Subject: Small servo motor for our handling axes

Hello,

We build compact handling axes and small robots, and need our own synchronous servo motor with a holding brake and absolute position over 4,096 turns. We expect to use 5,000 a year. A machine must know its position after standing switched off for five years in total.

The motor must give 0.9 N m continuously at standstill, 4 N m in short peaks and 9,000 rpm. The brake must hold 1.0 N m without power. Belt pulleys put 150 N across the middle of the shaft end, and up to 30 N pulls along it. Bearings should last 20,000 hours at full speed under that side load.

It bolts to existing plates and gearboxes: 40 mm locating bore for a j6 spigot 2.5 mm high, four M4 screws on a 63 mm circle, put in from the motor's side, and a plain 9 k6 shaft end 20 mm long. Gearbox oil can reach the shaft, and the machines are hosed down, so IP65 with plugs fitted.

Our drives run on 400 to 480 V mains, read a resolver and a thermistor, and supply 24 V for the brake and 8 V for electronics. Our cables end in M23 plugs, one for power and one for signals. Fitters must be able to aim each cable over at least 240 degrees.

Without the plugs, the motor may reach 270 mm behind its mounting face, stand 125 mm high and be 65 mm wide with the cables led along it. Mass: 2.6 kg at most.

Factory cost should stay under 260 euros, with 250,000 euros for all tooling. Our motor shop assembles by hand at benches and has no automatic winding line, so fiddly wiring inside a half-closed motor must be avoided.

Regards,
Purchasing and Engineering

The designer's answer:

**What the axis asks for**

The side load acts 10 mm in front of the mounting face. With bearing centres 14 and 144 mm behind it, the front bearing carries 150 × 154 / 130 = 178 N and the rear one 28 N. The other cases are 4 N m peak torque, 30 N of pull, and a stop with the brake holding 1.0 N m.

**1. Stay clear of the mounting screws**

An M4 cap head is 7 mm across, so on the 63 circle its inner edge lies 28.0 mm from the axis. A round body at the 65 mm width limit would bury the heads. The housing therefore has four flats, 54 mm across, and corners cut back to 26.7 mm, which leaves 1.3 mm beside each head. That limits the stator to 48 mm diameter, and torque has to come from length: an 80 mm stack.

**2. Six poles on a solid shaft**

Nine coils of 23 turns make three phases of 69 turns. At an estimated 0.67 mWb a pole, torque is 1.5 × 3 × 69 × 0.00067 = 0.21 N m per ampere of amplitude. That asks for about 5 A lasting and 23 A at peak, with an allowance for losses and saturation. At 9,000 rpm the voltage between leads peaks near 226 V, well within a 400 V drive.

The magnets are bonded straight onto the 20.6 mm shaft. A separate core would be one more piece for no gain: half a pole's flux through 10.3 × 80 mm of steel is only 0.4 T. Four magnet rings, each turned 5 degrees, spread over the 20 degree slot pitch to suppress cogging. A 0.25 mm glass band holds the magnets. Each 3.8 g magnet pulls outward with 38 N at full speed, which loads the band to about 8 MPa. The air gap is 0.45 mm.

The laminations are common 0.5 mm M400-50A. Thinner sheet would lose less at 450 Hz, but the cost aim decides against it.

**3. A tube between two castings**

One long die-cast body would need draft: 1 degree over 136 mm is 2.4 mm a side, against a 3.0 mm wall at the flats. So the stator housing is a sawn 6063-T6 extrusion with a cheap die, and only the short or hollow ends are cast in A380. Four M3 tie screws, 147 mm long, pull flange, tube and rear housing together with about 1.3 kN each.

The stack is shrunk in from the rear with 0.1 mm interference, against a shoulder. Its front winding head, taped to 44.9 mm, must pass into the 47 mm front bore, with 1.05 mm of room all round. Heat eases the grip, so a 3 mm dowel takes the torque: 4 N m at 24 mm is 167 N, or 24 MPa in shear.

**4. Fix the shaft beside the brake**

The brake works with a 0.25 mm gap. If the front bearing located the shaft, a shaft heated by 60 K in a still cool housing would shift its rear end by about 130 × 11e-6 × 60 = 0.09 mm, a third of that gap. So the rear 6000 bearing is clamped by a screwed retainer, with the brake just behind it, and the front 6001 floats against a wave spring. The spring gives an estimated 38 to 62 N, nominally 55 N, which is more than the 30 N pull.

The spring also loads the front bearing, whose equivalent load is 0.56 × 178 + 2 × 55 = 210 N. With a dynamic rating of 5.1 kN, its life is (5,100 / 210)³ million turns, about 26,500 hours at 9,000 rpm. At 62 N the load is 0.56 × 178 + 2 × 62 = 224 N, and the life about 22,000 hours. A spring of nominally 60 N could reach 68 N, which would leave only about 19,000. In the shaft, the side load bends the 10 mm section at the bearing with 3 N m (31 MPa), and peak torque twists the 9 mm end with 28 MPa. Even tripled for sharp shoulders, the two combine to 173 MPa, well under the 300 MPa or more that 42CrMo4 bears in fatigue.

**5. Count turns with the mains off**

A bought frameless resolver sits behind the brake. A geared turn counter would need no battery, but adds gears and bearings to a hand-built motor. Instead, a small board pulses the resolver from a lithium cell in the rear cover. At rest it draws an estimated 12 µA: 0.9 Ah / 12 µA is 75,000 hours, or 8.6 years before self-discharge.

**6. Two cables that can be aimed**

Two swivelling M23 connectors stand on a box over the rear housing. In line along the lid, 39 mm apart, a barrel aimed past the other tower would have to stay about 38 degrees off the motor's length. On a diagonal they are 49 mm apart, and each barrel can turn past the other tower to within 10 degrees of the motor's length; stops block only the 90 degree sector toward the other tower. Each turns through 270 degrees.

Phases, brake and thermistors end in three keyed plugs under the lid. Lid and connectors are wired and tested on the bench, and nobody crimps inside the motor.

**7. Keep hose water and gearbox oil out**

An FKM lip seal in the flange turns its sprung lip toward the gearbox. O-rings seal both housing spigots and both connectors. Cover, box and lid have 1.5 mm FKM gaskets in 1.15 mm seats; the castings meet metal on metal beside them, so screw torque does not set the squeeze.

**Making, at 5,000 a year**

- Flange, rear housing, cover, box and lid: die cast in A380, then machined only on seats, joints and holes. The shapes need draft and even walls.
- Stator housing: extruded, sawn and bored, so its outside is one constant section.
- Laminations (800,000 a year), retainer and cell clip: progressive dies.
- Shaft, bearing sleeve, balance plates: turned from bar; the shaft's seats are ground.
- Tie screws: headed and thread rolled, because this length with a 2.7 mm shank is special.
- Gaskets and rating plate: cut on steel-rule dies.
- Feedback board: all parts reflowed on one side.
- Bought: bearings, seals, magnets, brake, resolver, cell, connectors, wire and insulation.

**Assembly**

1. Bond the stack, wind it by hand in place, form, lace and tape the heads, then impregnate.
2. Shrink the housing over the stack and press in the dowel.
3. Build the rotor with retainer and rear bearing, and screw it into the rear housing.
4. Lead this unit into the stator on a mandrel; add front bearing, flange and tie screws.
5. From the rear, fit sleeve, brake, shim and hub, then the resolver. Turn it to zero and clamp it.
6. Fit the board, box and earth lug. Plug in the wired lid and close it.
7. Plug the board, clip the cell into the cover and close it. Press in the shaft seal.

For service, the cell is reached by four cover screws. The board lifts off without moving the resolver.

**Check against the brief**

Release waits for the buyer's answer on aiming the cables, and for the points below that are open or not shown.

- 0.9 N m at standstill: to be tested. About 3.6 A rms in 0.246 mm² wire is 15 A/mm², so heat flow into the mounting plate matters.
- 4 N m peak and 9,000 rpm: to be tested. Iron loss cuts lasting torque at top speed to an estimated 0.55 N m, partly the price of the cheaper sheet.
- Brake 1.0 N m: not shown. The bought unit's rating is exactly 1.0 N m; its maker must confirm that much when hot, or a stronger unit is needed.
- Bearing life: about 26,500 hours against 20,000 at the spring's nominal 55 N, and 22,000 at an estimated 62 N; open until the fitted spring measures 65 N or less and grease life is tested.
- 30 N pull: to be tested. With the shaft pointing down, the rotor's 0.5 kg adds 5 N, and 35 N is only just below the spring's estimated 38 N, so its force must be measured at the fitted height.
- Mounting face and shaft end: met, with a 40 j6 spigot 2.5 mm high, four 4.5 mm holes on 63 mm and a 9 k6 end 20 mm long.
- 4,096 turns: to be tested once the board's circuit, not in the model yet, is drawn. Five years switched off: not shown. At rest they take 0.53 of the 0.9 Ah, but self-discharge in the running motor's heat must be worked out. Turning the shaft without power draws about 2 mA and would empty the cell in some 450 hours.
- IP65, and oil at the shaft: to be tested.
- Drive and plugs: met for the M23 connectors, resolver, thermistor and 24 V brake; the 8 V supply is open until the board has its circuit. Insulation on 480 V mains is to be tested, and so is the phase plug under the lid: it is rated at 8.5 A and carries about 16 A rms in a peak, so its heating over repeated peaks must be worked out first, or a larger plug fitted.
- 240 degrees of aim: met for signals with the power connector forward. Power has its full 270 degrees while the signal connector points to the rear; with that one turned across the lid the barrels meet first, and power falls just short, or well short once the plugs are on: missed. Lifting one barrel over the other would take at least 23 mm, and only 12 mm of height are left, so I ask the buyer: is it enough that each cable has its 240 degrees while the other lies along the motor?
- Length: met, 235 mm to the cover and 245 mm with the signal connector pointing rearward, of 270 mm.
- Height: met, 113 of 125 mm. Width: met, 56 of 65 mm with both connectors along the motor.
- Mass: planned at 2.25 kg, estimated at up to 2.36 kg; to be weighed against 2.6 kg.
- Cost and tooling: not costed; quotes are needed against 260 and 250,000 euros. The extruded tube, common sheet, solid rotor core and bench-wired lid serve them.
- Hand assembly: to be tried. Five leads are threaded through a 10 × 4 mm opening in the bearing wall, and the phase plug goes on only afterwards; if that proves fiddly, the opening must grow.

The power connector covers one lid screw when it points forward, and the signal connector another when it points rearward; each must be swung aside to drive that screw. I accept that for the compact lid.

design.py (build123d, millimetres) builds the pieces and their assembly, and ends with product, the parts list, where each made piece names the folder of its shop programs. Its other words: bodies: what moves as one, the first standing still; joins: how the copies of a body hold; joints: a tree, each at 0 in the pose drawn; after: joints that move first; holds_by: the pair that keeps a setting, or hand, or load; stops: copies that meet at the end of a range; cables: drawn only; order: each copy with the way it comes from, and how far; show: about six seconds of the product at work; stands: false if it is held, hung or bolted down; mounted: what a wall, door or bench holds; part_of: the larger machine; yearly: how many are made in a year; spec: the ratings, loads, sizes and flows of such a product; drives: what moves each axis; tolerances: datums, sizes and fits that matter, by piece. Part 1 of 3:

FILE: design.py
"""Synchronous servo motor, 54 mm flange: 0.9 N m, 9,000 rpm, holding brake, multiturn resolver.

Motor frame: Z runs along the shaft from the flange face, Y points to the connector box.
Box frame: z stands on the motor's back, y points to the rear.
"""
from functools import cache
from math import cos, hypot, pi, radians, sin, sqrt, tan

from build123d import *


STOCK, CAST_R = 0.4, 0.5  # machining stock and root radius on the die castings
LEAD_IN = 0.5
SPIGOT_PLAY = 0.03
PRESS, SHRINK = 0.04, 0.1  # the stator housing is shrunk on at 180 C; when heat eases its grip, the stack's pin takes the torque
GASKET, GASKET_GAP, GASKET_W = 1.5, 1.15, 1.8  # 60 Shore A, +-0.15 thick: squeezed by 0.15 to 0.55 when the castings seat on each other
CORD, GROOVE_W, GROOVE_DEPTH = 1.5, 2.0, 1.2
M3_CLEAR, M25_CLEAR = 3.4, 2.9
TAP_RUN, DRILL_RUN = 1.0, 2.0  # past a screw's tip
CORE_HOLE, PITCH = {2.5: 2.05, 3: 2.5}, {2.5: 0.45, 3: 0.5, 6: 1.0}  # ISO coarse threads

SQUARE, CORNER_R, PLATE, PLATE_EDGE = 54, 5, 7, 0.6
BOLT_CIRCLE, BOLT_HOLE = 63, 4.5
PILOT_D, PILOT_H, RECESS_D = 40, 2.5, 34
SEAL_D, SEAL_W, SEAL_DEPTH = 22, 7, 7.3  # DIN 3760 seal 10 x 22 x 7
WEB_BORE, SPRING_SEAT, HUB_D, HUB_END = 18, 8.5, 33, 18.5
SPIGOT_L, GROOVE_AT = 6, 2
FLANGE_POCKETS, POCKET_R, POCKET_W, POCKET_FLOOR = 6, 18.9, 3.8, 3.5

# Stator housing
HOUSING_L, FLAT, FACET, EDGE_R = 136, 17.4, 20.3, 0.8
FRONT_BORE, STACK_BORE = 47, 48
RAMP_W, RAMP_L = 0.2, 0.8  # lead-in for the front winding head, inside the shoulder that stops the stack
TIE_X, TIE_Y, TIE_HOLE, TIE_GRIP = 23.7, 14.2, 3.3, 4.2  # holes and threads
MARK_D, MARK_DEPTH, MARK_Y, MARK_Z = 6.5, 0.15, 13, 7
LABEL_W, LABEL_L, LABEL_T, LABEL_R, LABEL_AT = 28, 60, 0.2, 2, 80  # rating plate
STACK_PIN, STACK_PIN_L, PIN_GRIP, NOTCH_W, NOTCH_FLOOR = 3, 4, 0.02, 3.1, 22.85  # a dowel under the rating plate keys the stack, behind a tooth
TIE_SHANK, TIE_THREAD, TIE_HEAD_D, TIE_HEAD_H, TIE_SOCKET, TIE_SOCKET_DEPTH = 2.7, 8, 5.5, 3, 2.5, 1.6  # head as ISO 4762 M3

# Rear housing; its sections are (half across, half side flat, half belly flat)
STEP_L, REAR_L = 7, 85.8
RIDGE, STEP_FLAT, STEP_FACET = (28, 11.3, 20.5), 17.8, 22
TAIL, RELIEF_R = (27, 10.5, 19.7), 3
CORE_DRAFT = 1.1
MOUTH_R, BAY_OUT, BAY_WIDE, BAY_NARROW, BAY_R = 21.3, 25, 12.5, 8.2, 4
BRAKE_ROOM, RESOLVER_SEAT, LEDGE = 36, 43, 59
BRAKE_PILOT_L, WALL_BORE, WALL_LIP = 5, 21, 2
LEDGE_R, LEDGE_ANGLES, LEDGE_BOSS, LEDGE_SPOT = 21.3, (0, 180, 270), 5.8, 6  # three ribs carry the resolver's clamps and the board's spacers
RETAINER_D, RETAINER_W, RETAINER_BORE, RETAINER_T, RETAINER_PLAY = 39.6, 29, 20, 2.5, 0.5  # clamps the rear bearing, clear of its cast recess
RETAINER_SCREW_X, RETAINER_SCREW_Y = 13, 8.5
WINDOW_L, WINDOW_W, WINDOW_Y, SLEEVE_T = 10.6, 4.6, 19.1, 0.3
COVER_SCREW_X, COVER_SCREW_Y = 17, 23.5
COVER_KEY = 1.5  # the two screws under the box stand so much further in: turned round, the cover takes no screw
PAD_X, PAD_Y = 14.5, 19.5  # beyond these, four corners stand through the gasket and carry the cover
NECK_W, NECK_L, NECK_R, NECK_Y, NECK_DEPTH = 18, 21, 3.5, 23, 5  # the two cable openings

# Rear cover
COVER_T, DOME_D, DOME_H, COVER_WALL = 2.7, 47, 3.5, 2.5
LIP_OUT, LIP_IN, LIP_H = 21, 19.2, 2.3
CELL_D, CELL_L, CELL_Y, CELL_Z = 14.5, 25, 2, 3.9  # IEC 1/2 AA
INSULATOR_D, INSULATOR_BORE, INSULATOR_T = 13, 7, 0.5  # keep the poles off the cover
CRADLE_X, CRADLE_T, CRADLE_TOP, CRADLE_SILL = 7, 2, 1.5, -2.2  # the cell rolls out over the sill, from under its clip
POST_Y, POST_D, POST_SPOT, HORN_OUT, HORN_H = -13.5, 6, 8, 6.2, 1.5  # the horn on the post lets the clip seat one way up only
CLIP_T, CLIP_W, CLIP_ROOT, CLIP_BEND_R, CLIP_TIP, CLIP_TAIL, CLIP_NOTCH = 0.3, 10, 3.3, 2, 1.5, 4, (1.6, 3.4)
CLIP_SLOPE, CLIP_FREE, CLIP_PRESS = 2, 4, 0.2  # the leaf presses with 4 to 8 N over the cell's tolerance

# Connector box and lid
BOX_W, BOX_L, BOX_R, BOX_H, BOX_FLOOR, BOX_DEPTH, SOLE_H = 55, 84, 5, 5, 2, 185.5, 0.8
TRAY, TRAY_R = (23.5, 38, 54), 4  # half width, half length and x + y of the cut corners
COLLAR_H, COLLAR_T, BOX_PLAY = 2.3, 1.4, 0.2
SOLE_W, SOLE_L, SOLE_R, GASKET_SEAT, NECK_SEAT = 35, 78.6, 2, 2.4, 3  # the sole seats inside the neck gasket, the rim outside the lid gasket
RAIL_X, RAIL_RELIEF = 11.5, 0.3  # the sole bears on two milled rails under the screws
BOX_SCREW_X, BOX_SCREW_Y, LUG_T, LOCK_WASHER_T = 15, 24, 0.6, 0.4
LID_W, LID_L, RIM_H, RIM_R, CROWN_W, CROWN_L, CROWN_H, LID_WALL = 56, 85, 2.7, 0.8, 49, 78.5, 9.7, 2.5
LID_SCREW_X, LID_SCREW_Y, NOTCH_R = 23.5, 37, 3.4
LID_LIP_INSET, LID_LIP_T, LID_LIP_H, LID_BORE, LID_BOSS_D, LID_BOSS_Z = 0.45, 1.4, 2.2, 13, 6, 2.8
BUSH_BORE, BUSH_L, BUSH_FLANGE, BUSH_FLANGE_T = 11, 5, 15, 1
PEDESTAL, PEDESTAL_H, TOWER_X, TOWER_Y = 25, 11.7, 14.8, 19.5

# Angled M23 connectors: 25.7 flange with holes at 19.8
FOOT, FOOT_T, FOOT_R, FOOT_PITCH, FOOT_RING = 25.7, 2.5, 3, 19.8, 17
NECK_D, NECK_TOP, SWIVEL_D, SWIVEL_TOP, SWIVEL_BORE = 23, 5.2, 20, 14.5, 14
LOCK_Z, LOCK_ROOT, LOCK_L, SLACKEN, SWIVEL_RING_Z, SWING = 8, 8.6, 4, 180, 11.8, (-10, 260)  # the set screw clamps on the floor of a groove
STOP_R, STOP_H, STOP_ARC = 7.5, 2.5, 20  # a rib in the housing meets a horn on the base
TOWER_D, TOWER_H, BARREL_Z, BARREL_D, BARREL_ROOT, BARREL_END = 25, 40.5, 25, 23, 17, 40
LUG_Z, LUG_H, LUG_OUT, LUG_W, LUG_BLEND, LUG_SCREW_X, LUG_SCREW_D, LUG_SCREW_DEPTH = 8.5, 10, 16.2, 9, 2, 14, 2.4, 1.5
INSERT_D, INSERT_BORE, INSERT_BACK, INSERT_FLOOR, PIN_BACK, PIN_TIP = 21, 17.5, 19, 28, 15, 37
BARRIER_R, BARRIER_T, BARRIER_H = 3.4, 0.6, 6  # ribs between the large pins
SHROUD_D, SHROUD_BACK = 17.8, 11  # the insert runs on 4 past the crimps: 5.3 of air and creepage to the shell

# Stator
STACK_AT, STACK_L, SHEET, STATOR_BORE, SLOTS = 37, 80, 0.5, 27, 18
TOOTH_W, SLOT_MOUTH, TIP_R, SHOULDER_R, SLOT_R, SLOT_CORNER = 2.3, 1.6, 14.1, 14.7, 20.4, 1.2
LINER_T, LINER_OVER, WEDGE_R = 0.2, 2, 15.0
BUNDLE_R, HEAD_IN, HEAD_OUT = 19.3, 19.8, 22  # press-formed at both ends; taped and cured, the heads pass a 46 ring gauge
HEADS = {"U": (HEAD_IN, HEAD_OUT, 2.5, 7.0), "V": (HEAD_IN, HEAD_OUT, 7.4, 11.9), "W": (15.2, 20.3, 12.3, 15.3)}  # radii, and planes off the stack
TAPE_T, TAPE_FROM, TAPE_TO = 0.25, 0.5, 16
PAPER_T, LACE_T, LACE_ARC = 0.2, 0.2, 3
FIRST_SLOT, COIL_SPAN, HEAD_OVER = {"U": 0, "V": 2, "W": 4}, 3, 7
BUNDLE_SHORT = 0.4  # a bundle ends so far inside its head
BEAD_L, BEAD_W, BEAD_T, BEAD_R, BEAD_SLOT = 4, 2, 1.8, 17.2, {"U": 3, "V": 8, "W": 5.5}
SPLICE_IN, SPLICE_OUT, SPLICE_T, SPLICE_ARC, SPLICE_ANGLE = 16.5, 20, 2.4, 16, 32

# Rotor
POLES, MAGNET_RINGS, MAGNET_ARC, MAGNET_T, SKEW = 6, 4, 50, 2.5, 5
CORE_D, BAND_T, BALANCE_BORE, BALANCE_T = 20.6, 0.25, 16, 3  # the magnets are bonded to the shaft itself, which carries their flux

# Shaft: 9 k6 x 20 end with a DIN 332 D M3 centre hole
END_D, END_L, END_CHAMFER, CENTRE_D, CENTRE_DEPTH = 9, 20, 1, 5.3, 9
TRACK_D, COLLAR_D, WAIST_D, TAIL_D, NUT_THREAD = 10, 15, 12, 8, 6
FRONT_BEARING, REAR_BEARING, FRONT_BEARING_AT = (12, 28, 8), (10, 26, 8), 10  # 6001 and 6000
BALL = 4.7
JOURNAL = 0.006  # the middle of a k band, over the nominal size
HUB_SEAT, HUB_RECESS, LAND_END = 163, 2, 164  # the brake's hub rides over the end of the land that centres sleeve and shim
SLEEVE_D, SHIM_T, WASHER_T, THREAD_L, THREAD_RELIEF = 14, 0.5, 0.5, 8, (4.6, 1.6)
KEY, KEY_L, KEY_DEPTH, KEY_AT = 2, 8, 1.2, 170  # DIN 6885 A 2 x 2 x 8; sleeve and shim pass over it

# Brake and resolver
BRAKE_D, BRAKE_L, BRAKE_BORE, BRAKE_EAR_T, BRAKE_SCREW_X, BRAKE_SCREW_Y = 35, 20, 16.5, 3, 8, 18.5
EAR_D, EAR_SPOT, EAR_RELIEF = 5.4, 5.9, 0.6  # each ear stands on a spot face, level with the turned seat
BRAKE_GAP, ARMATURE_D, ARMATURE_T, LEAF_T, HUB_FLANGE_T = 0.25, 34, 2.5, 0.3, 2.5  # drawn released; without current the magnet shuts the gap
COIL_IN, COIL_OUT, COIL_Z, BRAKE_LEAD_X, BRAKE_LEAD_Z = 10.5, 15.5, (-8, -19), 5.3, -17
RESOLVER_D, RESOLVER_BORE, RESOLVER_ROTOR_D, RESOLVER_ROTOR_L = 38, 21, 20.4, 18
CLAMP_T, CLAMP_W, CLAMP_HEEL, SPACER_L, SPACER_D, SPACER_TAP = 2.5, 5.2, 0.3, 6, 5, 5  # a clamp bridges from its heel to the resolver's rim

# Feedback board
BOARD_R, BOARD_T, BOARD_TOP, BOARD_EAR, BOARD_HOLE = 20, 1.6, 14.6, 2.8, 3.2
SOCKETS = {"Signal": (10, 5.6, 10.4, 0), "Resolver": (6, -6.4, 10.4, 0), "Cell": (2, -8.5, -12.4, 180)}  # ways, x, y, turn; unturned, contact 1 lies toward -x

# Plugs: pitch, thickness, length of the socket, depth of its mouth, length when mated
BOARD_PLUG, PHASE_PLUG, SMALL_PLUG = (1, 4.4, 4.7, 3.4, 6.3), (3, 6, 16.9, 6.1, 24.8), (1.25, 3.2, 7, 3, 9.5)
LID_SOCKETS = {"Phase": (3, PHASE_PLUG, 12.4, -0.3), "Brake": (3, SMALL_PLUG, 4, -18.2), "Thermistor": (2, SMALL_PLUG, 4, -23.6)}  # ways, kind, x of the back, y

# The leads lie in loops in the box, so that the lid lifts off and the heads swivel
LOOP_FAR, LOOP_NEAR, LOOP_Y, LOOP_Z, LEAD_BEND = 7.5, 5.8, 14.3, 5.5, 5
PHASE_D, PHASE_TURN_Y, PHASE_LANES, WINDOW_X = 1.5, -21.3, {"V": 4.9, "U": 6.5, "W": 8.1}, {"U": 3.3, "V": 1.5, "W": -3.2, "PTC": -0.8}
SMALL_BEND, SMALL_TURN_X, PIN_BEND, TWIST, TWIST_Z = 3.2, -10.5, 6, -135, (-3, 12.5)  # the power leads lie twisted in their tower

# Depths behind the flange face, and heights above the axis
JOINT_Z = -PLATE - HOUSING_L
WALL_Z = JOINT_Z - STEP_L
REAR_BEARING_Z = WALL_Z + WALL_LIP
RESOLVER_Z = JOINT_Z - RESOLVER_SEAT
ROTOR_SEAT_Z = RESOLVER_Z + 1
NUT_Z = ROTOR_SEAT_Z - RESOLVER_ROTOR_L
THREAD_Z = NUT_Z + 1.5
LEDGE_Z = JOINT_Z - LEDGE
CLAMP_Z = LEDGE_Z - CLAMP_HEEL - CLAMP_T
BOARD_Z = CLAMP_Z - SPACER_L
PAD_Z = -REAR_L
COVER_Z = JOINT_Z + PAD_Z
ARMATURE_Z = WALL_Z - BRAKE_L - BRAKE_GAP
BOX_Y = SQUARE / 2 + SOLE_H
LID_SEAT_Z = BOX_H - GASKET_GAP
CEILING = CROWN_H - LID_WALL
RETAINER_Z = REAR_BEARING_Z + REAR_BEARING[2]
RECESS_Z = RETAINER_Z - JOINT_Z - RETAINER_PLAY
SLEEVE_L = REAR_BEARING_Z + HUB_SEAT - SHIM_T
TIE_L = STEP_L + HOUSING_L + TIE_GRIP
CLIP_ARM = CELL_Y - POST_Y - CLIP_ROOT
CLIP_Z = CELL_Z + CELL_D / 2 + CLIP_ARM * tan(radians(CLIP_SLOPE)) - CLIP_PRESS
FLANGE_PARTING = -PLATE - STOCK
RESOLVER_L = LEDGE - RESOLVER_SEAT + CLAMP_HEEL
LAMINATIONS = round(STACK_L / SHEET)
COIL_ARC = COIL_SPAN * 360 / SLOTS


def four(x, y):
    return [(x, y), (-x, y), (-x, -y), (x, -y)]


def polar(r, angle):
    return (r * cos(radians(angle)), r * sin(radians(angle)))


def lean(depth, draft):
    return abs(depth) * tan(radians(draft))


BOLTS = [polar(BOLT_CIRCLE / 2, 45 + 90 * k) for k in range(4)]
TIES = four(TIE_X, TIE_Y)
MARKS = [(-MARK_Y, -MARK_Z), (-MARK_Y, -HOUSING_L), (MARK_Y, -HOUSING_L)]
BRAKE_SCREWS = four(BRAKE_SCREW_X, BRAKE_SCREW_Y)
RETAINER_SCREWS = four(RETAINER_SCREW_X, RETAINER_SCREW_Y)
COVER_SCREWS = [(x, y - COVER_KEY * (y > 0)) for x, y in four(COVER_SCREW_X, COVER_SCREW_Y)]
CLAMPS = [polar(LEDGE_R, angle) for angle in LEDGE_ANGLES]
EARTH = (BOX_SCREW_X, 0)
BOX_SCREWS = four(BOX_SCREW_X, BOX_SCREW_Y)
NECKS = [(0, -NECK_Y), (0, NECK_Y)]
WINDOW = (WINDOW_L, WINDOW_W, 0.45 * WINDOW_W, SPIGOT_L, -STEP_L - STOCK, 2)  # width, length, corner, from, to, draft
THROAT = (NECK_W - 2 * (BOX_PLAY + COLLAR_T), NECK_L - 2 * (BOX_PLAY + COLLAR_T), NECK_R - 1, BOX_FLOOR, -COLLAR_H, 4.6)
LID_SCREWS = four(LID_SCREW_X, LID_SCREW_Y)
TOWERS = [(TOWER_X, -TOWER_Y), (-TOWER_X, TOWER_Y)]
FOOT_HOLES = four(FOOT_PITCH / 2, FOOT_PITCH / 2)
FOOT_SCREWS = [(x + u, y + v) for x, y in TOWERS for u, v in FOOT_HOLES]
POWER_PINS = [polar(6.2, a) for a in (150, 210, 90, 270)]  # U, V, W, earth
AUX_PINS = [(0, 0), (3.2, 0), (6.5, 0), polar(6.5, 31)]  # brake, thermistor
FEEDBACK_PINS = [polar(6.3, 10 + 40 * k) for k in range(9)] + [polar(2.4, 90 + 120 * k) for k in range(3)]

# Screw lengths, and the tapped depths that they need
M3_L, M25_L, SHORT_L, STUD_L = 10, 8, 6, 8
COVER_TAP = M3_L - COVER_T + TAP_RUN
BOX_TAP = M3_L - BOX_FLOOR - SOLE_H + TAP_RUN
FOOT_TAP = M25_L - FOOT_T + TAP_RUN
LEDGE_TAP = STUD_L - CLAMP_T - CLAMP_HEEL + TAP_RUN
RETAINER_TAP = M25_L - RETAINER_T - RETAINER_PLAY + TAP_RUN
CLIP_TAP = SHORT_L - CLIP_T + TAP_RUN
BRAKE_TAP = M25_L - BRAKE_EAR_T + 2
TIE_TAP, TIE_DRILL = 5.4, 6.2  # the screws enter 3.8 to 4.6, with their chamfer
BACK = Plane(origin=(0, SQUARE / 2, -BOX_DEPTH - JOINT_Z), x_dir=(1, 0, 0), z_dir=(0, 1, 0))  # the box's seat on the rear housing


# ---------------------------------------------------------------- sketches

def half_section(points):
    """An outline in (radius, z), to be revolved about Z."""
    with BuildSketch(Plane.XZ) as section:
        Polygon(*points, align=None)
    return section.sketch


def band(r0, r1, z0, z1, corner=0):
    """A rectangle in (radius, z), to be revolved about Z."""
    with BuildSketch(Plane.XZ) as section:
        with Locations(((r0 + r1) / 2, (z0 + z1) / 2)):
            RectangleRounded(r1 - r0, abs(z1 - z0), corner) if corner else Rectangle(r1 - r0, abs(z1 - z0))
    return section.sketch


def outline(corners, z=0):
    """A polygon of (x, y, corner radius) at height z."""
    with BuildSketch(Plane.XY.offset(z)) as shape:
        Polygon(*[c[:2] for c in corners], align=None)
        for radius in sorted({c[2] for c in corners} - {0}):
            fillet([v for v in shape.vertices() if any(r == radius and hypot(v.X - x, v.Y - y) < 1e-4 for x, y, r in corners)], radius)
    return shape.sketch


def quartered(corners):
    """The corners of the first quadrant, mirrored into the other three."""
    upper = corners + [(-x, y, r) for x, y, r in reversed(corners)]
    return upper + [(-x, -y, r) for x, y, r in upper]


def faceted(half, side, belly, facet_x, facet_y, top=0):
    """Section of the stator housing and the step: four flats, and a facet in each relief."""
    corners = quartered([(half, side, EDGE_R), (facet_x, side, EDGE_R), (belly, facet_y, EDGE_R), (belly, half, EDGE_R)])
    return [(x, y + top * (y == half), r) for x, y, r in corners]


def crossed(half, side, belly, relief=RELIEF_R, top=0):
    """Section of the rear housing and its cover: narrow side flats, wide belly and back."""
    corners = quartered([(half, side, EDGE_R), (belly, side, relief), (belly, half, EDGE_R)])
    return [(x, y + top * (y == half), r) for x, y, r in corners]


def tray(inset):
    """The room in box and lid, with its corners cut for the lid screws."""
    x, y, diagonal = TRAY[0] - inset, TRAY[1] - inset, TRAY[2] - inset * sqrt(2)
    return quartered([(x, diagonal - x, TRAY_R - inset), (diagonal - y, y, TRAY_R - inset)])


def oblong(width, length, radius, at=(0, 0)):
    return [(at[0] + x, at[1] + y, radius) for x, y in four(width / 2, length / 2)]


def drafted(width, length, radius, z0, z1, draft, at=(0, 0)):
    """Both ends of a rounded block that has its size at z0 and narrows toward z1."""
    less = lean(z1 - z0, draft)
    return [outline(oblong(width, length, radius, at), z0), outline(oblong(width - 2 * less, length - 2 * less, radius - less, at), z1)]


def post(d, z0, z1, draft, at):
    """Both ends of a round boss that has its size at z0 and thickens toward z1."""
    ends = []
    for z, radius in ((z0, d / 2), (z1, d / 2 + lean(z1 - z0, draft))):
        with BuildSketch(Plane.XY.offset(z)) as end:
            with Locations(at):
                Circle(radius)
        ends.append(end.sketch)
    return ends


def kidney(start, sweep, z0, z1, draft):
    """Both ends of a cored pocket between two ribs of an end shield."""
    ends = []
    for z, width in ((z0, POCKET_W), (z1, POCKET_W - 2 * lean(z1 - z0, draft))):
        with BuildSketch(Plane.XY.offset(z)) as end:
            with BuildLine():
                arc = CenterArc((0, 0), POCKET_R, start, sweep)
            SlotArc(arc, width)
        ends.append(end.sketch)
    return ends


def retainer_outline(play=0, z=0):
    """A disc with two flats, which clear the leads and the brake's screws."""
    with BuildSketch(level(z)) as shape:
        Circle(RETAINER_D / 2 + play)
        Rectangle(2 * RETAINER_D, RETAINER_W + 2 * play, mode=Mode.INTERSECT)
        fillet(shape.vertices().filter_by(lambda v: abs(v.Y) > 1), 3 + play)
    return shape.sketch


def discs(d, places, plane=Plane.XY):
    with BuildSketch(plane) as shape:
        with Locations(*places):
            Circle(d / 2)
    return shape.sketch


def level(z):
    return Plane.XY.offset(z)


def roots(builder, z, way):
    """The inside corners where walls rise from a floor at z, upward (1) or downward (-1)."""
    floors = [f for f in builder.faces().filter_by(Plane.XY) if abs(f.center().Z - z) < 1e-4 and f.normal_at().Z * way > 0]
    walls = {e for f in builder.faces() if (f.center().Z - z) * way > 0.01 for e in f.edges()}
    return [e for f in floors for e in f.edges() if e in walls]


def spigot_waste(d, z, way):
    """What the lathe takes off round a spigot with its O-ring groove; the joint face lies at z."""
    r, far = (d - SPIGOT_PLAY) / 2, SQUARE
    steps = [(far, 0), (r, 0), (r, GROOVE_AT), (d / 2 - GROOVE_DEPTH, GROOVE_AT), (d / 2 - GROOVE_DEPTH, GROOVE_AT + GROOVE_W), (r, GROOVE_AT + GROOVE_W),
             (r, SPIGOT_L - LEAD_IN), (r - LEAD_IN - 1, SPIGOT_L + 1), (far, SPIGOT_L + 1)]
    return half_section([(radius, z + way * along) for radius, along in steps])


# ---------------------------------------------------------------- housings

@cache
def front_flange_casting():
    spigot, hub, seat = FRONT_BORE / 2 + STOCK, HUB_D / 2, FRONT_BEARING[1] / 2 - STOCK
    with BuildPart() as casting:
        loft(drafted(SQUARE, SQUARE, CORNER_R, FLANGE_PARTING, STOCK, 1.7), ruled=True)
        chamfer(casting.edges().group_by(Axis.Z)[-1], PLATE_EDGE + STOCK)
        revolve(half_section([(PILOT_D / 2 + STOCK + 0.2, STOCK), (PILOT_D / 2 + STOCK, PILOT_H + STOCK), (RECESS_D / 2 - STOCK, PILOT_H + STOCK), (RECESS_D / 2 - STOCK - 0.3, STOCK)]), Axis.Z)
        revolve(half_section([(0, FLANGE_PARTING), (spigot + 0.2, FLANGE_PARTING), (spigot, -PLATE - SPIGOT_L), (hub - 0.1, -PLATE - SPIGOT_L), (hub - 0.4, -HUB_END), (0, -HUB_END)]), Axis.Z)
        revolve(half_section([(0, STOCK), (SEAL_D / 2 - 0.3, STOCK), (SEAL_D / 2 - 0.75, STOCK - SEAL_DEPTH), (WEB_BORE / 2 - 0.3, STOCK - SEAL_DEPTH), (WEB_BORE / 2 - STOCK, FLANGE_PARTING),
                              (WEB_BORE / 2 - 0.25, -SPRING_SEAT - STOCK), (seat - 0.4, -SPRING_SEAT - STOCK), (seat + 0.1, -HUB_END), (0, -HUB_END)]), Axis.Z, mode=Mode.SUBTRACT)
        for k in range(FLANGE_POCKETS):
            loft(kidney(360 / FLANGE_POCKETS * k + 10, 360 / FLANGE_POCKETS - 20, -PLATE - SPIGOT_L, -POCKET_FLOOR, 3.2), ruled=True, mode=Mode.SUBTRACT)
        for z, way in ((STOCK, 1), (STOCK - SEAL_DEPTH, 1), (-POCKET_FLOOR, -1), (FLANGE_PARTING, -1), (-SPRING_SEAT - STOCK, -1), (-PLATE - SPIGOT_L, -1)):
            fillet(roots(casting, z, way), CAST_R)
    return casting.part


def make_front_flange():
    seat, top = FRONT_BEARING[1] / 2, PILOT_H + 1
    with BuildPart() as flange:
        add(front_flange_casting())
        revolve(half_section([(SQUARE, 0), (PILOT_D / 2, 0), (PILOT_D / 2, PILOT_H - 0.3), (PILOT_D / 2 - 0.3, PILOT_H), (RECESS_D / 2 + 0.3, PILOT_H), (RECESS_D / 2, PILOT_H - 0.3), (RECESS_D / 2, 0),
                              (SEAL_D / 2 + 0.3, 0), (SEAL_D / 2, -LEAD_IN), (SEAL_D / 2, -SEAL_DEPTH), (WEB_BORE / 2, -SEAL_DEPTH), (WEB_BORE / 2, -SPRING_SEAT), (seat, -SPRING_SEAT),
                              (seat, LEAD_IN - HUB_END), (seat + LEAD_IN, -HUB_END), (0, -HUB_END), (0, top), (SQUARE, top)]), Axis.Z, mode=Mode.SUBTRACT)
        revolve(spigot_waste(FRONT_BORE, -PLATE, -1), Axis.Z, mode=Mode.SUBTRACT)
        extrude(discs(BOLT_HOLE, BOLTS), -PLATE, mode=Mode.SUBTRACT)
        extrude(discs(3, TIES, level(-PLATE)), TIE_TAP, mode=Mode.SUBTRACT)
        extrude(discs(2.5, TIES, level(-PLATE)), TIE_DRILL, mode=Mode.SUBTRACT)
    return flange.part


HOUSING_SECTION = faceted(SQUARE / 2, FLAT, FLAT, FACET, FACET)


def make_stator_housing():
    front, stack, shoulder = FRONT_BORE / 2, STACK_BORE / 2, PLATE - STACK_AT
    with BuildPart() as housing:
        extrude(outline(HOUSING_SECTION), -HOUSING_L)
        revolve(half_section([(0, 0), (front + LEAD_IN, 0), (front, -1), (front, shoulder + RAMP_L), (front + RAMP_W, shoulder), (stack, shoulder),
                              (stack, 1 - HOUSING_L), (stack + LEAD_IN, -HOUSING_L), (0, -HOUSING_L)]), Axis.Z, mode=Mode.SUBTRACT)
        extrude(discs(TIE_HOLE, TIES), -HOUSING_L, mode=Mode.SUBTRACT)
        extrude(discs(MARK_D, MARKS, Plane.YZ.offset(-SQUARE / 2)), MARK_DEPTH, mode=Mode.SUBTRACT)
        extrude(discs(STACK_PIN - PIN_GRIP, [(0, PLATE - LABEL_AT)], Plane.YZ), SQUARE, mode=Mode.SUBTRACT)
    return housing.part


def rear_room(z):
    """Section of the rear housing's inside at its mouth."""
    with BuildSketch(level(z)) as room:
        Circle(MOUTH_R)
        RectangleRounded(2 * BAY_WIDE, 2 * BAY_OUT, BAY_R)
        RectangleRounded(2 * BAY_OUT, 2 * BAY_NARROW, BAY_R)
    return room.sketch


def between_pads(play, z=0):
    """The cover gasket's seat: all of the rear face but its four corners."""
    with BuildSketch(level(z)) as seat:
        Rectangle(2 * (PAD_X - play), 2 * SQUARE)
        Rectangle(2 * SQUARE, 2 * (PAD_Y - play))
    return seat.sketch


@cache
def rear_housing_core():
    """The room for brake, resolver and board, with four bays for screws and leads."""
    mouth, ledge, seat, floor = PAD_Z - STOCK, -LEDGE - STOCK, -RESOLVER_SEAT - STOCK, -STEP_L - STOCK
    pilot, room = RESOLVER_D / 2 - STOCK, BRAKE_ROOM / 2 - 0.3
    with BuildPart() as core:
        loft(drafted(2 * BAY_WIDE, 2 * BAY_OUT, BAY_R, mouth, floor, CORE_DRAFT), ruled=True)
        loft(drafted(2 * BAY_OUT, 2 * BAY_NARROW, BAY_R, mouth, floor - 1, CORE_DRAFT), ruled=True)
        for angle in LEDGE_ANGLES:
            ends = drafted(3 * LEDGE_BOSS, LEDGE_BOSS, 0.45 * LEDGE_BOSS, ledge, floor, -CORE_DRAFT, (LEDGE_R + LEDGE_BOSS - 1, 0))
            loft([end.rotate(Axis.Z, angle) for end in ends], ruled=True, mode=Mode.SUBTRACT)
        revolve(half_section([(0, mouth), (MOUTH_R, mouth), (MOUTH_R - lean(ledge - mouth, CORE_DRAFT), ledge), (pilot, ledge), (pilot - lean(seat - ledge, CORE_DRAFT), seat),
                              (room, seat), (room - lean(floor - seat, CORE_DRAFT), floor), (0, floor)]), Axis.Z)
    return core.part


@cache
def rear_housing_casting():
    spigot, seat, lip = STACK_BORE / 2 + STOCK, REAR_BEARING[1] / 2 - STOCK, WALL_BORE / 2 - STOCK
    shoulder = WALL_LIP - STEP_L + STOCK
    with BuildPart() as casting:
        loft([outline(faceted(RIDGE[0], STEP_FLAT, RIDGE[2], STEP_FACET, STEP_FLAT + STEP_FACET - RIDGE[2], 0.1), -STEP_L),
              outline(faceted(SQUARE / 2, FLAT, FLAT, FACET, FACET, 0.3), STOCK)], ruled=True)
        loft([outline(crossed(*RIDGE, top=0.1), -STEP_L), outline(crossed(*TAIL, top=0.3), PAD_Z - STOCK)], ruled=True)
        revolve(half_section([(0, STOCK), (spigot + 0.2, STOCK), (spigot, SPIGOT_L), (0, SPIGOT_L)]), Axis.Z)
        add(rear_housing_core(), mode=Mode.SUBTRACT)
        revolve(half_section([(0, SPIGOT_L), (seat + 0.1, SPIGOT_L), (seat - 0.45, shoulder), (lip + 0.1, shoulder), (lip - 0.15, -STEP_L), (lip, -STEP_L - STOCK), (0, -STEP_L - STOCK)]), Axis.Z, mode=Mode.SUBTRACT)
        loft([retainer_outline(RETAINER_PLAY + lean(SPIGOT_L - RECESS_Z, 5.5), SPIGOT_L), retainer_outline(RETAINER_PLAY, RECESS_Z)], ruled=True, mode=Mode.SUBTRACT)
        fillet(roots(casting, RECESS_Z, 1), CAST_R)
        for middle, sweep in ((0, 36), (49, 8), (131, 8), (180, 36), (229, 8), (270, 14), (311, 8)):
            loft(kidney(middle - sweep / 2, sweep, SPIGOT_L, POCKET_FLOOR - STEP_L, 3.2), ruled=True, mode=Mode.SUBTRACT)
        loft(drafted(*WINDOW, (0, WINDOW_Y)), ruled=True, mode=Mode.SUBTRACT)
        for z, way in ((STOCK, 1), (POCKET_FLOOR - STEP_L, 1), (shoulder, 1), (-STEP_L - STOCK, -1), (-RESOLVER_SEAT - STOCK, -1), (-LEDGE - STOCK, -1)):
            fillet(roots(casting, z, way), CAST_R)
    return casting.part


def rear_housing_bores():
    """Bearing seat, brake pilot and resolver seat, in (radius, z)."""
    seat, shoulder = REAR_BEARING[1] / 2, WALL_LIP - STEP_L
    front = [(seat + LEAD_IN, RECESS_Z), (seat, RECESS_Z - LEAD_IN), (seat, shoulder), (WALL_BORE / 2, shoulder)]
    rear = [(WALL_BORE / 2, -STEP_L), (BRAKE_D / 2, -STEP_L), (BRAKE_D / 2, -STEP_L - BRAKE_PILOT_L), (BRAKE_ROOM / 2, -STEP_L - BRAKE_PILOT_L - 1), (BRAKE_ROOM / 2, -RESOLVER_SEAT),
            (RESOLVER_D / 2, -RESOLVER_SEAT), (RESOLVER_D / 2, 0.3 - LEDGE), (RESOLVER_D / 2 + 0.3 + STOCK, -LEDGE - STOCK)]
    return front, rear


def make_rear_housing():
    front, rear = rear_housing_bores()
    with BuildPart() as housing:
        add(rear_housing_casting())
        revolve(spigot_waste(STACK_BORE, 0, 1), Axis.Z, mode=Mode.SUBTRACT)
        revolve(half_section([(0, RECESS_Z), *front, *rear, (0, -LEDGE - STOCK)]), Axis.Z, mode=Mode.SUBTRACT)
        split(bisect_by=level(PAD_Z), keep=Keep.TOP)
        extrude(between_pads(0, PAD_Z), GASKET_GAP, mode=Mode.SUBTRACT)
        split(bisect_by=BACK, keep=Keep.BOTTOM)
        extrude(discs(TIE_HOLE, TIES), -STEP_L, mode=Mode.SUBTRACT)
        extrude(discs(M25_CLEAR, BRAKE_SCREWS, level(SPIGOT_L)), BRAKE_TAP - STEP_L - SPIGOT_L, mode=Mode.SUBTRACT)
        extrude(discs(2.5, BRAKE_SCREWS, level(-STEP_L)), BRAKE_TAP, mode=Mode.SUBTRACT)
        extrude(discs(EAR_SPOT, BRAKE_SCREWS, level(-STEP_L)), -2 * CAST_R, mode=Mode.SUBTRACT)
        with BuildSketch(level(-LEDGE)):  # spot faces for the resolver clamps
            for x, y in CLAMPS:
                SlotCenterPoint((x / 2, y / 2), (x, y), LEDGE_SPOT)
        extrude(amount=-1, mode=Mode.SUBTRACT)
        for d, places, plane, tap, way in ((2.5, RETAINER_SCREWS, level(RECESS_Z), RETAINER_TAP, -1), (3, CLAMPS, level(-LEDGE), LEDGE_TAP, 1),
                                           (3, COVER_SCREWS, level(PAD_Z), COVER_TAP, 1), (3, [*BOX_SCREWS, EARTH], BACK, BOX_TAP, -1)):
            extrude(discs(d, places, plane), way * tap, mode=Mode.SUBTRACT)
            extrude(discs(CORE_HOLE[d], places, plane), way * (tap + DRILL_RUN - TAP_RUN), mode=Mode.SUBTRACT)
        with BuildSketch(BACK):
            with Locations(*NECKS):
                RectangleRounded(NECK_W, NECK_L, NECK_R)
        extrude(amount=-NECK_DEPTH, mode=Mode.SUBTRACT)
    return housing.part


def make_bearing_retainer():
    with BuildPart() as retainer:
        extrude(retainer_outline(), RETAINER_T)
        extrude(discs(RETAINER_BORE, [(0, 0)]), RETAINER_T, mode=Mode.SUBTRACT)
        extrude(discs(M25_CLEAR, RETAINER_SCREWS), RETAINER_T, mode=Mode.SUBTRACT)
    return retainer.part


@cache
def rear_cover_casting():
    floor, back = COVER_WALL - COVER_T - DOME_H, -COVER_T - DOME_H
    less = lean(COVER_T + STOCK, 2.5)
    with BuildPart() as casting:
        loft([outline(crossed(*[s + 0.1 for s in TAIL]), STOCK), outline(crossed(*[s + 0.1 - less for s in TAIL], RELIEF_R + less), -COVER_T)], ruled=True)
        revolve(half_section([(0, -COVER_T), (DOME_D / 2 - 0.2, -COVER_T), (DOME_D / 2 - 0.5, back), (0, back)]), Axis.Z)
        fillet(casting.edges().group_by(Axis.Z)[0], 1)
        revolve(half_section([(0, STOCK), (LIP_OUT + STOCK + 0.15, STOCK), (LIP_OUT + STOCK, LIP_H), (0, LIP_H)]), Axis.Z)
        revolve(half_section([(0, LIP_H), (LIP_IN, LIP_H), (LIP_IN - 0.5, floor), (0, floor)]), Axis.Z, mode=Mode.SUBTRACT)
        for side in (1, -1):  # cradle and end stops of the cell
            loft(drafted(CRADLE_T + 0.6, CELL_D + 3, 1, floor, CRADLE_TOP, 3, (side * CRADLE_X, CELL_Y)), ruled=True)
            loft(drafted(CRADLE_T + 0.6, 7, 1, floor, -STOCK, 3.5, (side * (CELL_L / 2 + INSULATOR_T + 1.5), CELL_Y)), ruled=True)
        extrude(discs(CELL_D, [(CELL_Y, CELL_Z)], Plane.YZ), CRADLE_X + CRADLE_T, both=True, mode=Mode.SUBTRACT)
        extrude(outline(oblong(2 * (CRADLE_X + CRADLE_T), CELL_D - 4, 0, (0, CELL_Y + CELL_D / 2 - 2)), CRADLE_SILL), CRADLE_TOP - CRADLE_SILL, mode=Mode.SUBTRACT)
        loft(post(POST_D, CLIP_Z + STOCK, floor, 1.5, (0, POST_Y)), ruled=True)
        loft(drafted(HORN_OUT, CRADLE_T, 0.8, CLIP_Z + HORN_H, floor, -1.5, (-HORN_OUT / 2, POST_Y)), ruled=True)
        fillet(roots(casting, floor, 1) + roots(casting, STOCK, 1), CAST_R)
    return casting.part


def make_rear_cover():
    with BuildPart() as cover:
        add(rear_cover_casting())
        revolve(half_section([(LIP_OUT, 0), (SQUARE, 0), (SQUARE, LIP_H), (LIP_OUT - 0.3, LIP_H), (LIP_OUT, LIP_H - 0.3)]), Axis.Z, mode=Mode.SUBTRACT)
        extrude(discs(POST_SPOT, [(0, POST_Y)], level(CLIP_Z)), HORN_H, mode=Mode.SUBTRACT)
        extrude(discs(M3_CLEAR, COVER_SCREWS), -COVER_T, mode=Mode.SUBTRACT)
        extrude(discs(3, [(0, POST_Y)], level(CLIP_Z)), -CLIP_TAP, mode=Mode.SUBTRACT)
        extrude(discs(CORE_HOLE[3], [(0, POST_Y)], level(CLIP_Z)), -CLIP_TAP - 1, mode=Mode.SUBTRACT)
    return cover.part


@cache
def connector_box_core():
    """The tray and its two cable throats."""
    with BuildPart() as core:
        loft([outline(tray(-lean(GASKET_GAP + STOCK, 6)), BOX_H + STOCK), outline(tray(lean(LID_SEAT_Z - BOX_FLOOR, 6)), BOX_FLOOR)], ruled=True)
        for at in NECKS:
            loft(drafted(*THROAT, at), ruled=True)
    return core.part


@cache
def connector_box_casting():
    with BuildPart() as casting:
        loft(drafted(BOX_W, BOX_L, BOX_R, BOX_H + STOCK, 0, 2.3), ruled=True)
        loft(drafted(SOLE_W + 2 * STOCK, SOLE_L + 2 * STOCK, SOLE_R + STOCK, 0, -SOLE_H - STOCK, 8), ruled=True)
        loft(drafted(2 * RAIL_X, BOX_L, 1, -SOLE_H - STOCK, RAIL_RELIEF - SOLE_H, 10), ruled=True, mode=Mode.SUBTRACT)
        for at in NECKS:  # collars that enter the rear housing
            loft(drafted(NECK_W - 2 * BOX_PLAY, NECK_L - 2 * BOX_PLAY, NECK_R, 0, -COLLAR_H, 3.2, at), ruled=True)
        add(connector_box_core(), mode=Mode.SUBTRACT)
        fillet(roots(casting, BOX_FLOOR, 1), CAST_R)
    return casting.part


def make_connector_box():
    with BuildPart() as box:
        add(connector_box_casting())
        split(bisect_by=level(BOX_H), keep=Keep.BOTTOM)
        extrude(outline(tray(-GASKET_SEAT), LID_SEAT_Z), GASKET_GAP, mode=Mode.SUBTRACT)
        with BuildSketch(level(GASKET_GAP - SOLE_H)):  # seat of the neck gasket
            RectangleRounded(SOLE_W + 2 * NECK_SEAT, SOLE_L + 2 * NECK_SEAT, SOLE_R + NECK_SEAT)
            RectangleRounded(SOLE_W, SOLE_L, SOLE_R, mode=Mode.SUBTRACT)
        extrude(amount=-GASKET_GAP - STOCK, mode=Mode.SUBTRACT)
        with BuildSketch(level(-SOLE_H)):
            Rectangle(BOX_W, BOX_L)
            Rectangle(2 * RAIL_X - 1, BOX_L, mode=Mode.SUBTRACT)
        extrude(amount=-STOCK, mode=Mode.SUBTRACT)
        extrude(discs(3, LID_SCREWS), BOX_H, mode=Mode.SUBTRACT)
        extrude(discs(M3_CLEAR, [*BOX_SCREWS, EARTH], level(-SOLE_H)), SOLE_H + BOX_FLOOR, mode=Mode.SUBTRACT)
    return box.part


def crown(inset):
    """The raised part of the lid, notched for the screw heads."""
    x, y, u, v = CROWN_W / 2 - inset, CROWN_L / 2 - inset, LID_SCREW_X - NOTCH_R - inset, LID_SCREW_Y - NOTCH_R - inset
    return quartered([(x, v, 1.3), (u, v, NOTCH_R - 0.5), (u, y, 1.3)])


@cache
def box_lid_casting():
    inside = LID_LIP_INSET + LID_LIP_T
    with BuildPart() as casting:
        loft([outline(crown(0), RIM_H), outline(crown(lean(CROWN_H - RIM_H, 2)), CROWN_H)], ruled=True)
        fillet(casting.edges().group_by(Axis.Z)[-1], 0.8)
        loft(drafted(LID_W, LID_L, BOX_R + 0.5, -STOCK, RIM_H, 2.8), ruled=True)
        fillet(casting.faces().filter_by(Plane.XY).sort_by(Axis.Z)[1].outer_wire().edges(), RIM_R)
        fillet(roots(casting, RIM_H, 1), CAST_R)
        for at in TOWERS:
            loft(drafted(PEDESTAL + 0.4, PEDESTAL + 0.4, FOOT_R, RIM_H - RIM_R, PEDESTAL_H + STOCK, 1.6, at), ruled=True)
        loft([outline(tray(LID_LIP_INSET - STOCK - 0.1), -STOCK), outline(tray(LID_LIP_INSET - STOCK), -LID_LIP_H)], ruled=True)
        loft([outline(tray(inside - 0.3), -LID_LIP_H), outline(tray(inside + 0.2), CEILING)], ruled=True, mode=Mode.SUBTRACT)
        for at in FOOT_SCREWS:  # bosses under the inner connector screws
            if abs(at[0]) < TOWER_X:
                loft(post(LID_BOSS_D - 0.6, LID_BOSS_Z, CEILING, 4, at), ruled=True)
        fillet(roots(casting, CEILING, -1) + roots(casting, -STOCK, -1), CAST_R)
    return casting.part


def make_box_lid():
    with BuildPart() as lid:
        add(box_lid_casting())
        split(bisect_by=level(PEDESTAL_H), keep=Keep.BOTTOM)
        with BuildSketch():
            Rectangle(LID_W + 2, LID_L + 2)
            add(outline(tray(LID_LIP_INSET)), mode=Mode.SUBTRACT)
        extrude(amount=-LID_LIP_H, mode=Mode.SUBTRACT)
        extrude(discs(M3_CLEAR, LID_SCREWS), RIM_H, mode=Mode.SUBTRACT)
        extrude(discs(LID_BORE, TOWERS, level(PEDESTAL_H)), -BUSH_L, mode=Mode.SUBTRACT)
        extrude(discs(BUSH_FLANGE + BOX_PLAY, TOWERS, level(PEDESTAL_H)), -BUSH_FLANGE_T, mode=Mode.SUBTRACT)
        extrude(discs(2.5, FOOT_SCREWS, level(PEDESTAL_H)), -FOOT_TAP, mode=Mode.SUBTRACT)
        extrude(discs(CORE_HOLE[2.5], FOOT_SCREWS, level(PEDESTAL_H)), -FOOT_TAP - 1, mode=Mode.SUBTRACT)
    return lid.part


def make_cover_gasket():
    with BuildPart() as gasket:
        with BuildSketch():
            add(outline(crossed(*TAIL)))
            add(between_pads(BOX_PLAY), mode=Mode.INTERSECT)
            add(rear_room(0), mode=Mode.SUBTRACT)
        extrude(amount=GASKET)
    return gasket.part


def make_neck_gasket():
    with BuildPart() as gasket:
        with BuildSketch():
            RectangleRounded(SOLE_W + 2 * BOX_PLAY + 2 * GASKET_W, SOLE_L + 2 * BOX_PLAY + 2 * GASKET_W, SOLE_R + BOX_PLAY + GASKET_W)
            RectangleRounded(SOLE_W + 2 * BOX_PLAY, SOLE_L + 2 * BOX_PLAY, SOLE_R + BOX_PLAY, mode=Mode.SUBTRACT)
        extrude(amount=GASKET)
    return gasket.part


def make_lid_gasket():
    with BuildPart() as gasket:
        with BuildSketch():
            add(outline(tray(BOX_PLAY - GASKET_SEAT)))
            add(outline(tray(BOX_PLAY - GASKET_SEAT + GASKET_W)), mode=Mode.SUBTRACT)
        extrude(amount=GASKET)
    return gasket.part


def make_rating_plate():
    with BuildPart() as label:
        extrude(outline(oblong(LABEL_L, LABEL_W, LABEL_R)), LABEL_T)
    return label.part


def make_tie_screw():
    r = TIE_HEAD_D / 2
    with BuildPart() as screw:
        revolve(half_section([(0, TIE_HEAD_H), (r - 0.3, TIE_HEAD_H), (r, TIE_HEAD_H - 0.3), (r, 0), (TIE_SHANK / 2, 0), (TIE_SHANK / 2, TIE_THREAD - TIE_L), (1.5, TIE_THREAD - TIE_L), (1.5, 0.3 - TIE_L), (1.2, -TIE_L), (0, -TIE_L)]), Axis.Z)
        with BuildSketch(level(TIE_HEAD_H)):
            RegularPolygon(TIE_SOCKET / 2, 6, major_radius=False)
        extrude(amount=-TIE_SOCKET_DEPTH, mode=Mode.SUBTRACT)
    return screw.part


# ---------------------------------------------------------------- stator

def slot_half(r, inset=0):
    """Half the width of a slot between parallel teeth."""
    return r * tan(pi / SLOTS) - (TOOTH_W / 2 + inset) / cos(pi / SLOTS)

def slot_room(inset, start):
    """A slot from radius start to its bottom, lying along +X."""
    end, corner = SLOT_R - inset, SLOT_CORNER - inset
    return [(start, -slot_half(start, inset), 0), (end, -slot_half(end, inset), corner), (end, slot_half(end, inset), corner), (start, slot_half(start, inset), 0)]


def slot_outline():
    inner = STATOR_BORE / 2 - 1
    return [(inner, -SLOT_MOUTH / 2, 0), (TIP_R, -SLOT_MOUTH / 2, 0), *slot_room(0, SHOULDER_R), (TIP_R, SLOT_MOUTH / 2, 0), (inner, SLOT_MOUTH / 2, 0)]


def slot_angle(k):
    """Slot 2 lies at the top, where the leads leave."""
    return 90 + (k - 2) * 360 / SLOTS


def stack_notch():
    return [(NOTCH_FLOOR, -NOTCH_W / 2, 0.25), (STACK_BORE / 2 + 0.4, -NOTCH_W / 2, 0), (STACK_BORE / 2 + 0.4, NOTCH_W / 2, 0), (NOTCH_FLOOR, NOTCH_W / 2, 0.25)]


def make_stator_lamination():
    slot = outline(slot_outline())
    with BuildPart() as lamination:
        with BuildSketch():
            Circle((STACK_BORE + SHRINK) / 2)
            Circle(STATOR_BORE / 2, mode=Mode.SUBTRACT)
            with PolarLocations(0, SLOTS, slot_angle(0)):
                add(slot, mode=Mode.SUBTRACT)
            add(outline(stack_notch()), mode=Mode.SUBTRACT)
        extrude(amount=SHEET)
    return lamination.part


def make_slot_liner():
    with BuildPart() as liner:
        extrude(outline(slot_room(0, WEDGE_R), LINER_OVER), -STACK_L - 2 * LINER_OVER)
        extrude(outline(slot_room(LINER_T, WEDGE_R - 1), LINER_OVER), -STACK_L - 2 * LINER_OVER, mode=Mode.SUBTRACT)
    return liner.part


def make_slot_wedge():
    side = [(SHOULDER_R - 0.3, (slot_half(SHOULDER_R) + SLOT_MOUTH / 2) / 2), (SHOULDER_R, slot_half(SHOULDER_R)), (WEDGE_R, slot_half(WEDGE_R))]
    with BuildPart() as wedge:
        extrude(outline([(x, -y, 0) for x, y in side] + [(x, y, 0) for x, y in reversed(side)], LINER_OVER), -STACK_L - 2 * LINER_OVER)
    return wedge.part


def coil_starts(phase):
    return [slot_angle(FIRST_SLOT[phase] + 2 * COIL_SPAN * k) for k in range(POLES // 2)]


def line_end(phase):
    """The first side of the first coil: slots 0, 2 and 4, 120 electrical degrees apart."""
    return coil_starts(phase)[0]


def star_end(phase):
    """The second side of the last coil: slots 15, 17 and 1."""
    return coil_starts(phase)[-1] + COIL_ARC


def winding(phase):
    """One phase: three coils of 23 turns in series, each through two slots, with its heads in a plane of their own."""
    inner, outer, near, far = HEADS[phase]
    starts = coil_starts(phase)
    sides = [Rot(0, 0, a + b) for a in starts for b in (0, COIL_ARC)]
    bundle = outline(slot_room(LINER_T, WEDGE_R))
    with BuildPart() as coils:
        with BuildSketch(level(far - BUNDLE_SHORT)):
            with Locations(*sides):
                add(bundle)
        extrude(amount=-STACK_L - 2 * (far - BUNDLE_SHORT))
        for z, side in ((0, 1), (-STACK_L, -1)):  # the forming die leans the bundles inward within the liners' cuffs
            revolve(half_section([(r, z + side * off) for r, off in ((SLOT_R, 0), (BUNDLE_R, LINER_OVER), (BUNDLE_R, far), (SLOT_R, far))]), Axis.Z, mode=Mode.SUBTRACT)
        for z0, z1 in ((near, far), (-STACK_L - far, -STACK_L - near)):
            for a in starts:
                revolve(band(inner, outer, z0, z1, 0.9).rotate(Axis.Z, a - HEAD_OVER), Axis.Z, COIL_ARC + 2 * HEAD_OVER)
            if inner > BUNDLE_R:  # the bundles bend outward, past those of the later phases
                with BuildSketch(level(z0 + BUNDLE_SHORT)):
                    with Locations(*[side * Pos(BUNDLE_R, 0) for side in sides]):
                        Rectangle(3.4, 3.4)
                extrude(amount=far - near - 2 * BUNDLE_SHORT)
        middle = -STACK_L - (near + far) / 2
        for a in starts[:2]:  # the sleeved wire from one coil to the next
            revolve(band(HEAD_IN + 0.2, HEAD_IN + 0.7, middle - 0.4, middle + 0.4).rotate(Axis.Z, a + COIL_ARC), Axis.Z, COIL_ARC)
    return coils.part


def make_winding_u():
    return winding("U")


def make_winding_v():
    return winding("V")


def make_winding_w():
    return winding("W")


def make_head_wrap():
    """Phase insulation, folded round a head of U or V: toward the stack, the bundles that pass inside it, and the next head."""
    inner, outer, near, far = HEADS["U"]
    free = 5.5  # degrees that are left open where the coil's own bundles bend into its head
    with BuildPart() as wrap:
        for z in (-PAPER_T, far - near):
            revolve(band(inner - PAPER_T, outer, z, z + PAPER_T).rotate(Axis.Z, -HEAD_OVER), Axis.Z, COIL_ARC + 2 * HEAD_OVER)
        revolve(band(inner - PAPER_T, inner, 0, far - near).rotate(Axis.Z, free), Axis.Z, COIL_ARC - 2 * free)
    return wrap.part


def make_phase_paper():
    """Phase insulation under a head of W, over the bundles of U and V."""
    with BuildPart() as paper:
        revolve(band(*HEADS["W"][:2], 0, PAPER_T).rotate(Axis.Z, HEAD_OVER), Axis.Z, COIL_ARC - 2 * HEAD_OVER)
    return paper.part


def lacing(side):
    """One flat cord, hitched round each crossing of two heads; side is 1 at the front, -1 at the rear."""
    u, v, w = [(r0 - PAPER_T * (p != "W"), r1, z0 - PAPER_T, z1 + PAPER_T * (p != "W")) for p, (r0, r1, z0, z1) in HEADS.items()]
    under_w = lambda h: [(h[0], h[2]), (h[1], h[2]), (h[1], h[3]), (w[1], w[3]), (w[0], w[3]), (w[0], w[2])]
    hitches = {"U": under_w(u), "V": [(u[0], u[2]), (u[1], u[2]), (v[1], v[3]), (v[0], v[3])], "W": under_w(v)}
    with BuildPart() as cord:
        revolve(band(u[1] + 0.02, u[1] + LACE_T - 0.02, side * (u[3] - 0.6), side * (u[3] + 0.6)), Axis.Z)
        for phase, corners in hitches.items():
            with BuildSketch(Plane.XZ, mode=Mode.PRIVATE) as hitch:
                inside = Polygon(*[(r, side * z) for r, z in corners][::side], align=None)
                offset(amount=LACE_T, kind=Kind.INTERSECTION)
                add(inside, mode=Mode.SUBTRACT)
            for a in coil_starts(phase):
                revolve(hitch.sketch.rotate(Axis.Z, a + 180 / SLOTS - LACE_ARC / 2), Axis.Z, LACE_ARC)
    return cord.part


def make_front_lacing():
    return lacing(1)


def make_rear_lacing():
    return lacing(-1)


def make_head_tape():
    """Insulates the laced heads from the housing's bore."""
    return tube(2 * (HEADS["U"][1] + LACE_T), 2 * (HEADS["U"][1] + LACE_T + TAPE_T), TAPE_FROM, TAPE_TO)


def bead_seat(phase):
    """How far off the stack a thermistor lies: on a bundle's end, or on the head of W."""
    return HEADS[phase][3] - BUNDLE_SHORT * (phase != "W")


def make_thermistor():
    with BuildPart() as bead:
        extrude(outline(oblong(BEAD_L, BEAD_W, 0.6, (BEAD_R, 0))), -BEAD_T)
    return bead.part


def make_star_splice():
    with BuildPart() as splice:
        revolve(band(SPLICE_IN, SPLICE_OUT, 0, -SPLICE_T, 0.6), Axis.Z, SPLICE_ARC)
    return splice.part


# ---------------------------------------------------------------- rotor

def shaft_steps():
    """Diameter and rear end of each step, from the front."""
    return [(END_D + JOURNAL, 0), (TRACK_D, 0.5 - FRONT_BEARING_AT), (FRONT_BEARING[0] + JOURNAL, -FRONT_BEARING_AT - FRONT_BEARING[2]), (COLLAR_D, BALANCE_T + 1 - STACK_AT),
            (BALANCE_BORE + PRESS, -STACK_AT), (CORE_D, -STACK_AT - STACK_L), (BALANCE_BORE + PRESS, -STACK_AT - STACK_L - BALANCE_T - 1), (WAIST_D, RETAINER_Z),
            (REAR_BEARING[0] + JOURNAL, REAR_BEARING_Z), (REAR_BEARING[0] - 0.1, -LAND_END), (TAIL_D - 0.02, THREAD_Z), (NUT_THREAD, THREAD_Z - THREAD_L)]


def shaft_profile():
    """(radius, z) from the front end to the rear, with a lead-in at each step."""
    steps, points, start = shaft_steps(), [], END_L
    for k, (d, end) in enumerate(steps):
        before, after = steps[k - 1][0] if k else 0, steps[k + 1][0] if k + 1 < len(steps) else 0
        first = END_CHAMFER if k == 0 else 0.3 * (d - before > 0.5)
        last = (LEAD_IN if after == 0 else 0.3) * (d - after > 0.5)
        points += [(d / 2 - first, start), (d / 2, start - first)] if first else [(d / 2, start)]
        points += [(d / 2, end + last), (d / 2 - last, end)] if last else [(d / 2, end)]
        start = end
    return points


def make_shaft():
    cone = (CENTRE_D - 3) / 2 / tan(radians(30))
    with BuildPart() as shaft:
        revolve(half_section([(0, END_L), *shaft_profile(), (0, THREAD_Z - THREAD_L)]), Axis.Z)
        revolve(band(THREAD_RELIEF[0] / 2, TRACK_D, THREAD_Z, THREAD_Z - THREAD_RELIEF[1]), Axis.Z, mode=Mode.SUBTRACT)
        revolve(half_section([(0, END_L), (CENTRE_D / 2, END_L), (1.5, END_L - cone), (1.5, END_L - CENTRE_DEPTH), (1.25, END_L - CENTRE_DEPTH), (1.25, END_L - CENTRE_DEPTH - 2), (0, END_L - CENTRE_DEPTH - 2.75)]), Axis.Z, mode=Mode.SUBTRACT)
        with BuildSketch(Plane.XZ.offset(KEY_DEPTH - TAIL_D / 2)):
            with Locations((0, -KEY_AT)):
                SlotOverall(KEY_L, KEY, rotation=90)
        extrude(amount=-KEY, mode=Mode.SUBTRACT)
    return shaft.part


def tube(bore, d, z0, z1, edge=0):
    """A plain ring, with its four edges broken if edge is given."""
    with BuildPart() as ring:
        revolve(band(bore / 2, d / 2, z0, z1), Axis.Z)
        if edge:
            chamfer(ring.edges().filter_by(GeomType.CIRCLE), edge)
    return ring.part


def make_bearing_sleeve():
    """Passes the nut's force on to the rear bearing's inner ring"""
    return tube(REAR_BEARING[0], SLEEVE_D, 0, SLEEVE_L, 0.3)


MAGNET_D, MAGNET_L = CORE_D + 2 * MAGNET_T, STACK_L / MAGNET_RINGS


def make_magnet():
    with BuildPart() as magnet:
        revolve(band(CORE_D / 2, MAGNET_D / 2, 0.05, MAGNET_L - 0.05), Axis.Z, MAGNET_ARC)
    return magnet.part


def make_magnet_band():
    return tube(MAGNET_D, MAGNET_D + 2 * BAND_T, -BALANCE_T, STACK_L + BALANCE_T)


def make_balance_plate():
    return tube(BALANCE_BORE, MAGNET_D, 0, BALANCE_T, 0.3)


# ---------------------------------------------------------------- bought parts

def bearing_inner(size):
    with BuildPart() as ring:
        revolve(band(size[0] / 2, size[0] / 2 + 2.55, 0, size[2]), Axis.Z)
        with Locations((0, 0, size[2] / 2)):
            Torus(sum(size[:2]) / 4, BALL / 2 + 0.02, mode=Mode.SUBTRACT)
    return ring.part


def bearing_outer(size):
    """With its seals and the row of balls, which runs in the inner ring's groove"""
    with BuildPart() as ring:
        revolve(band(size[0] / 2 + 2.85, size[1] / 2, 0, size[2]), Axis.Z)
        chamfer(ring.edges().filter_by(GeomType.CIRCLE).group_by(SortBy.RADIUS)[-1], 0.3)
        with Locations((0, 0, size[2] / 2)):
            Torus(sum(size[:2]) / 4, BALL / 2)
    return ring.part


def make_wave_spring():
    """Three waves; drawn at its working height, 0.1 into the faces that it presses."""
    t, rise = 0.3, (FRONT_BEARING_AT - SPRING_SEAT + 0.2 - 0.3) / 2
    rims = [Edge.make_spline([Vector(*polar(r, a), rise * (1 + cos(radians(3 * a))) - 0.1) for a in range(0, 360, 10)], periodic=True) for r in (11.2, 13.7)]
    with BuildPart() as spring:
        add(Solid.extrude(Face.make_surface_from_curves(*rims), (0, 0, t)))
    return spring.part
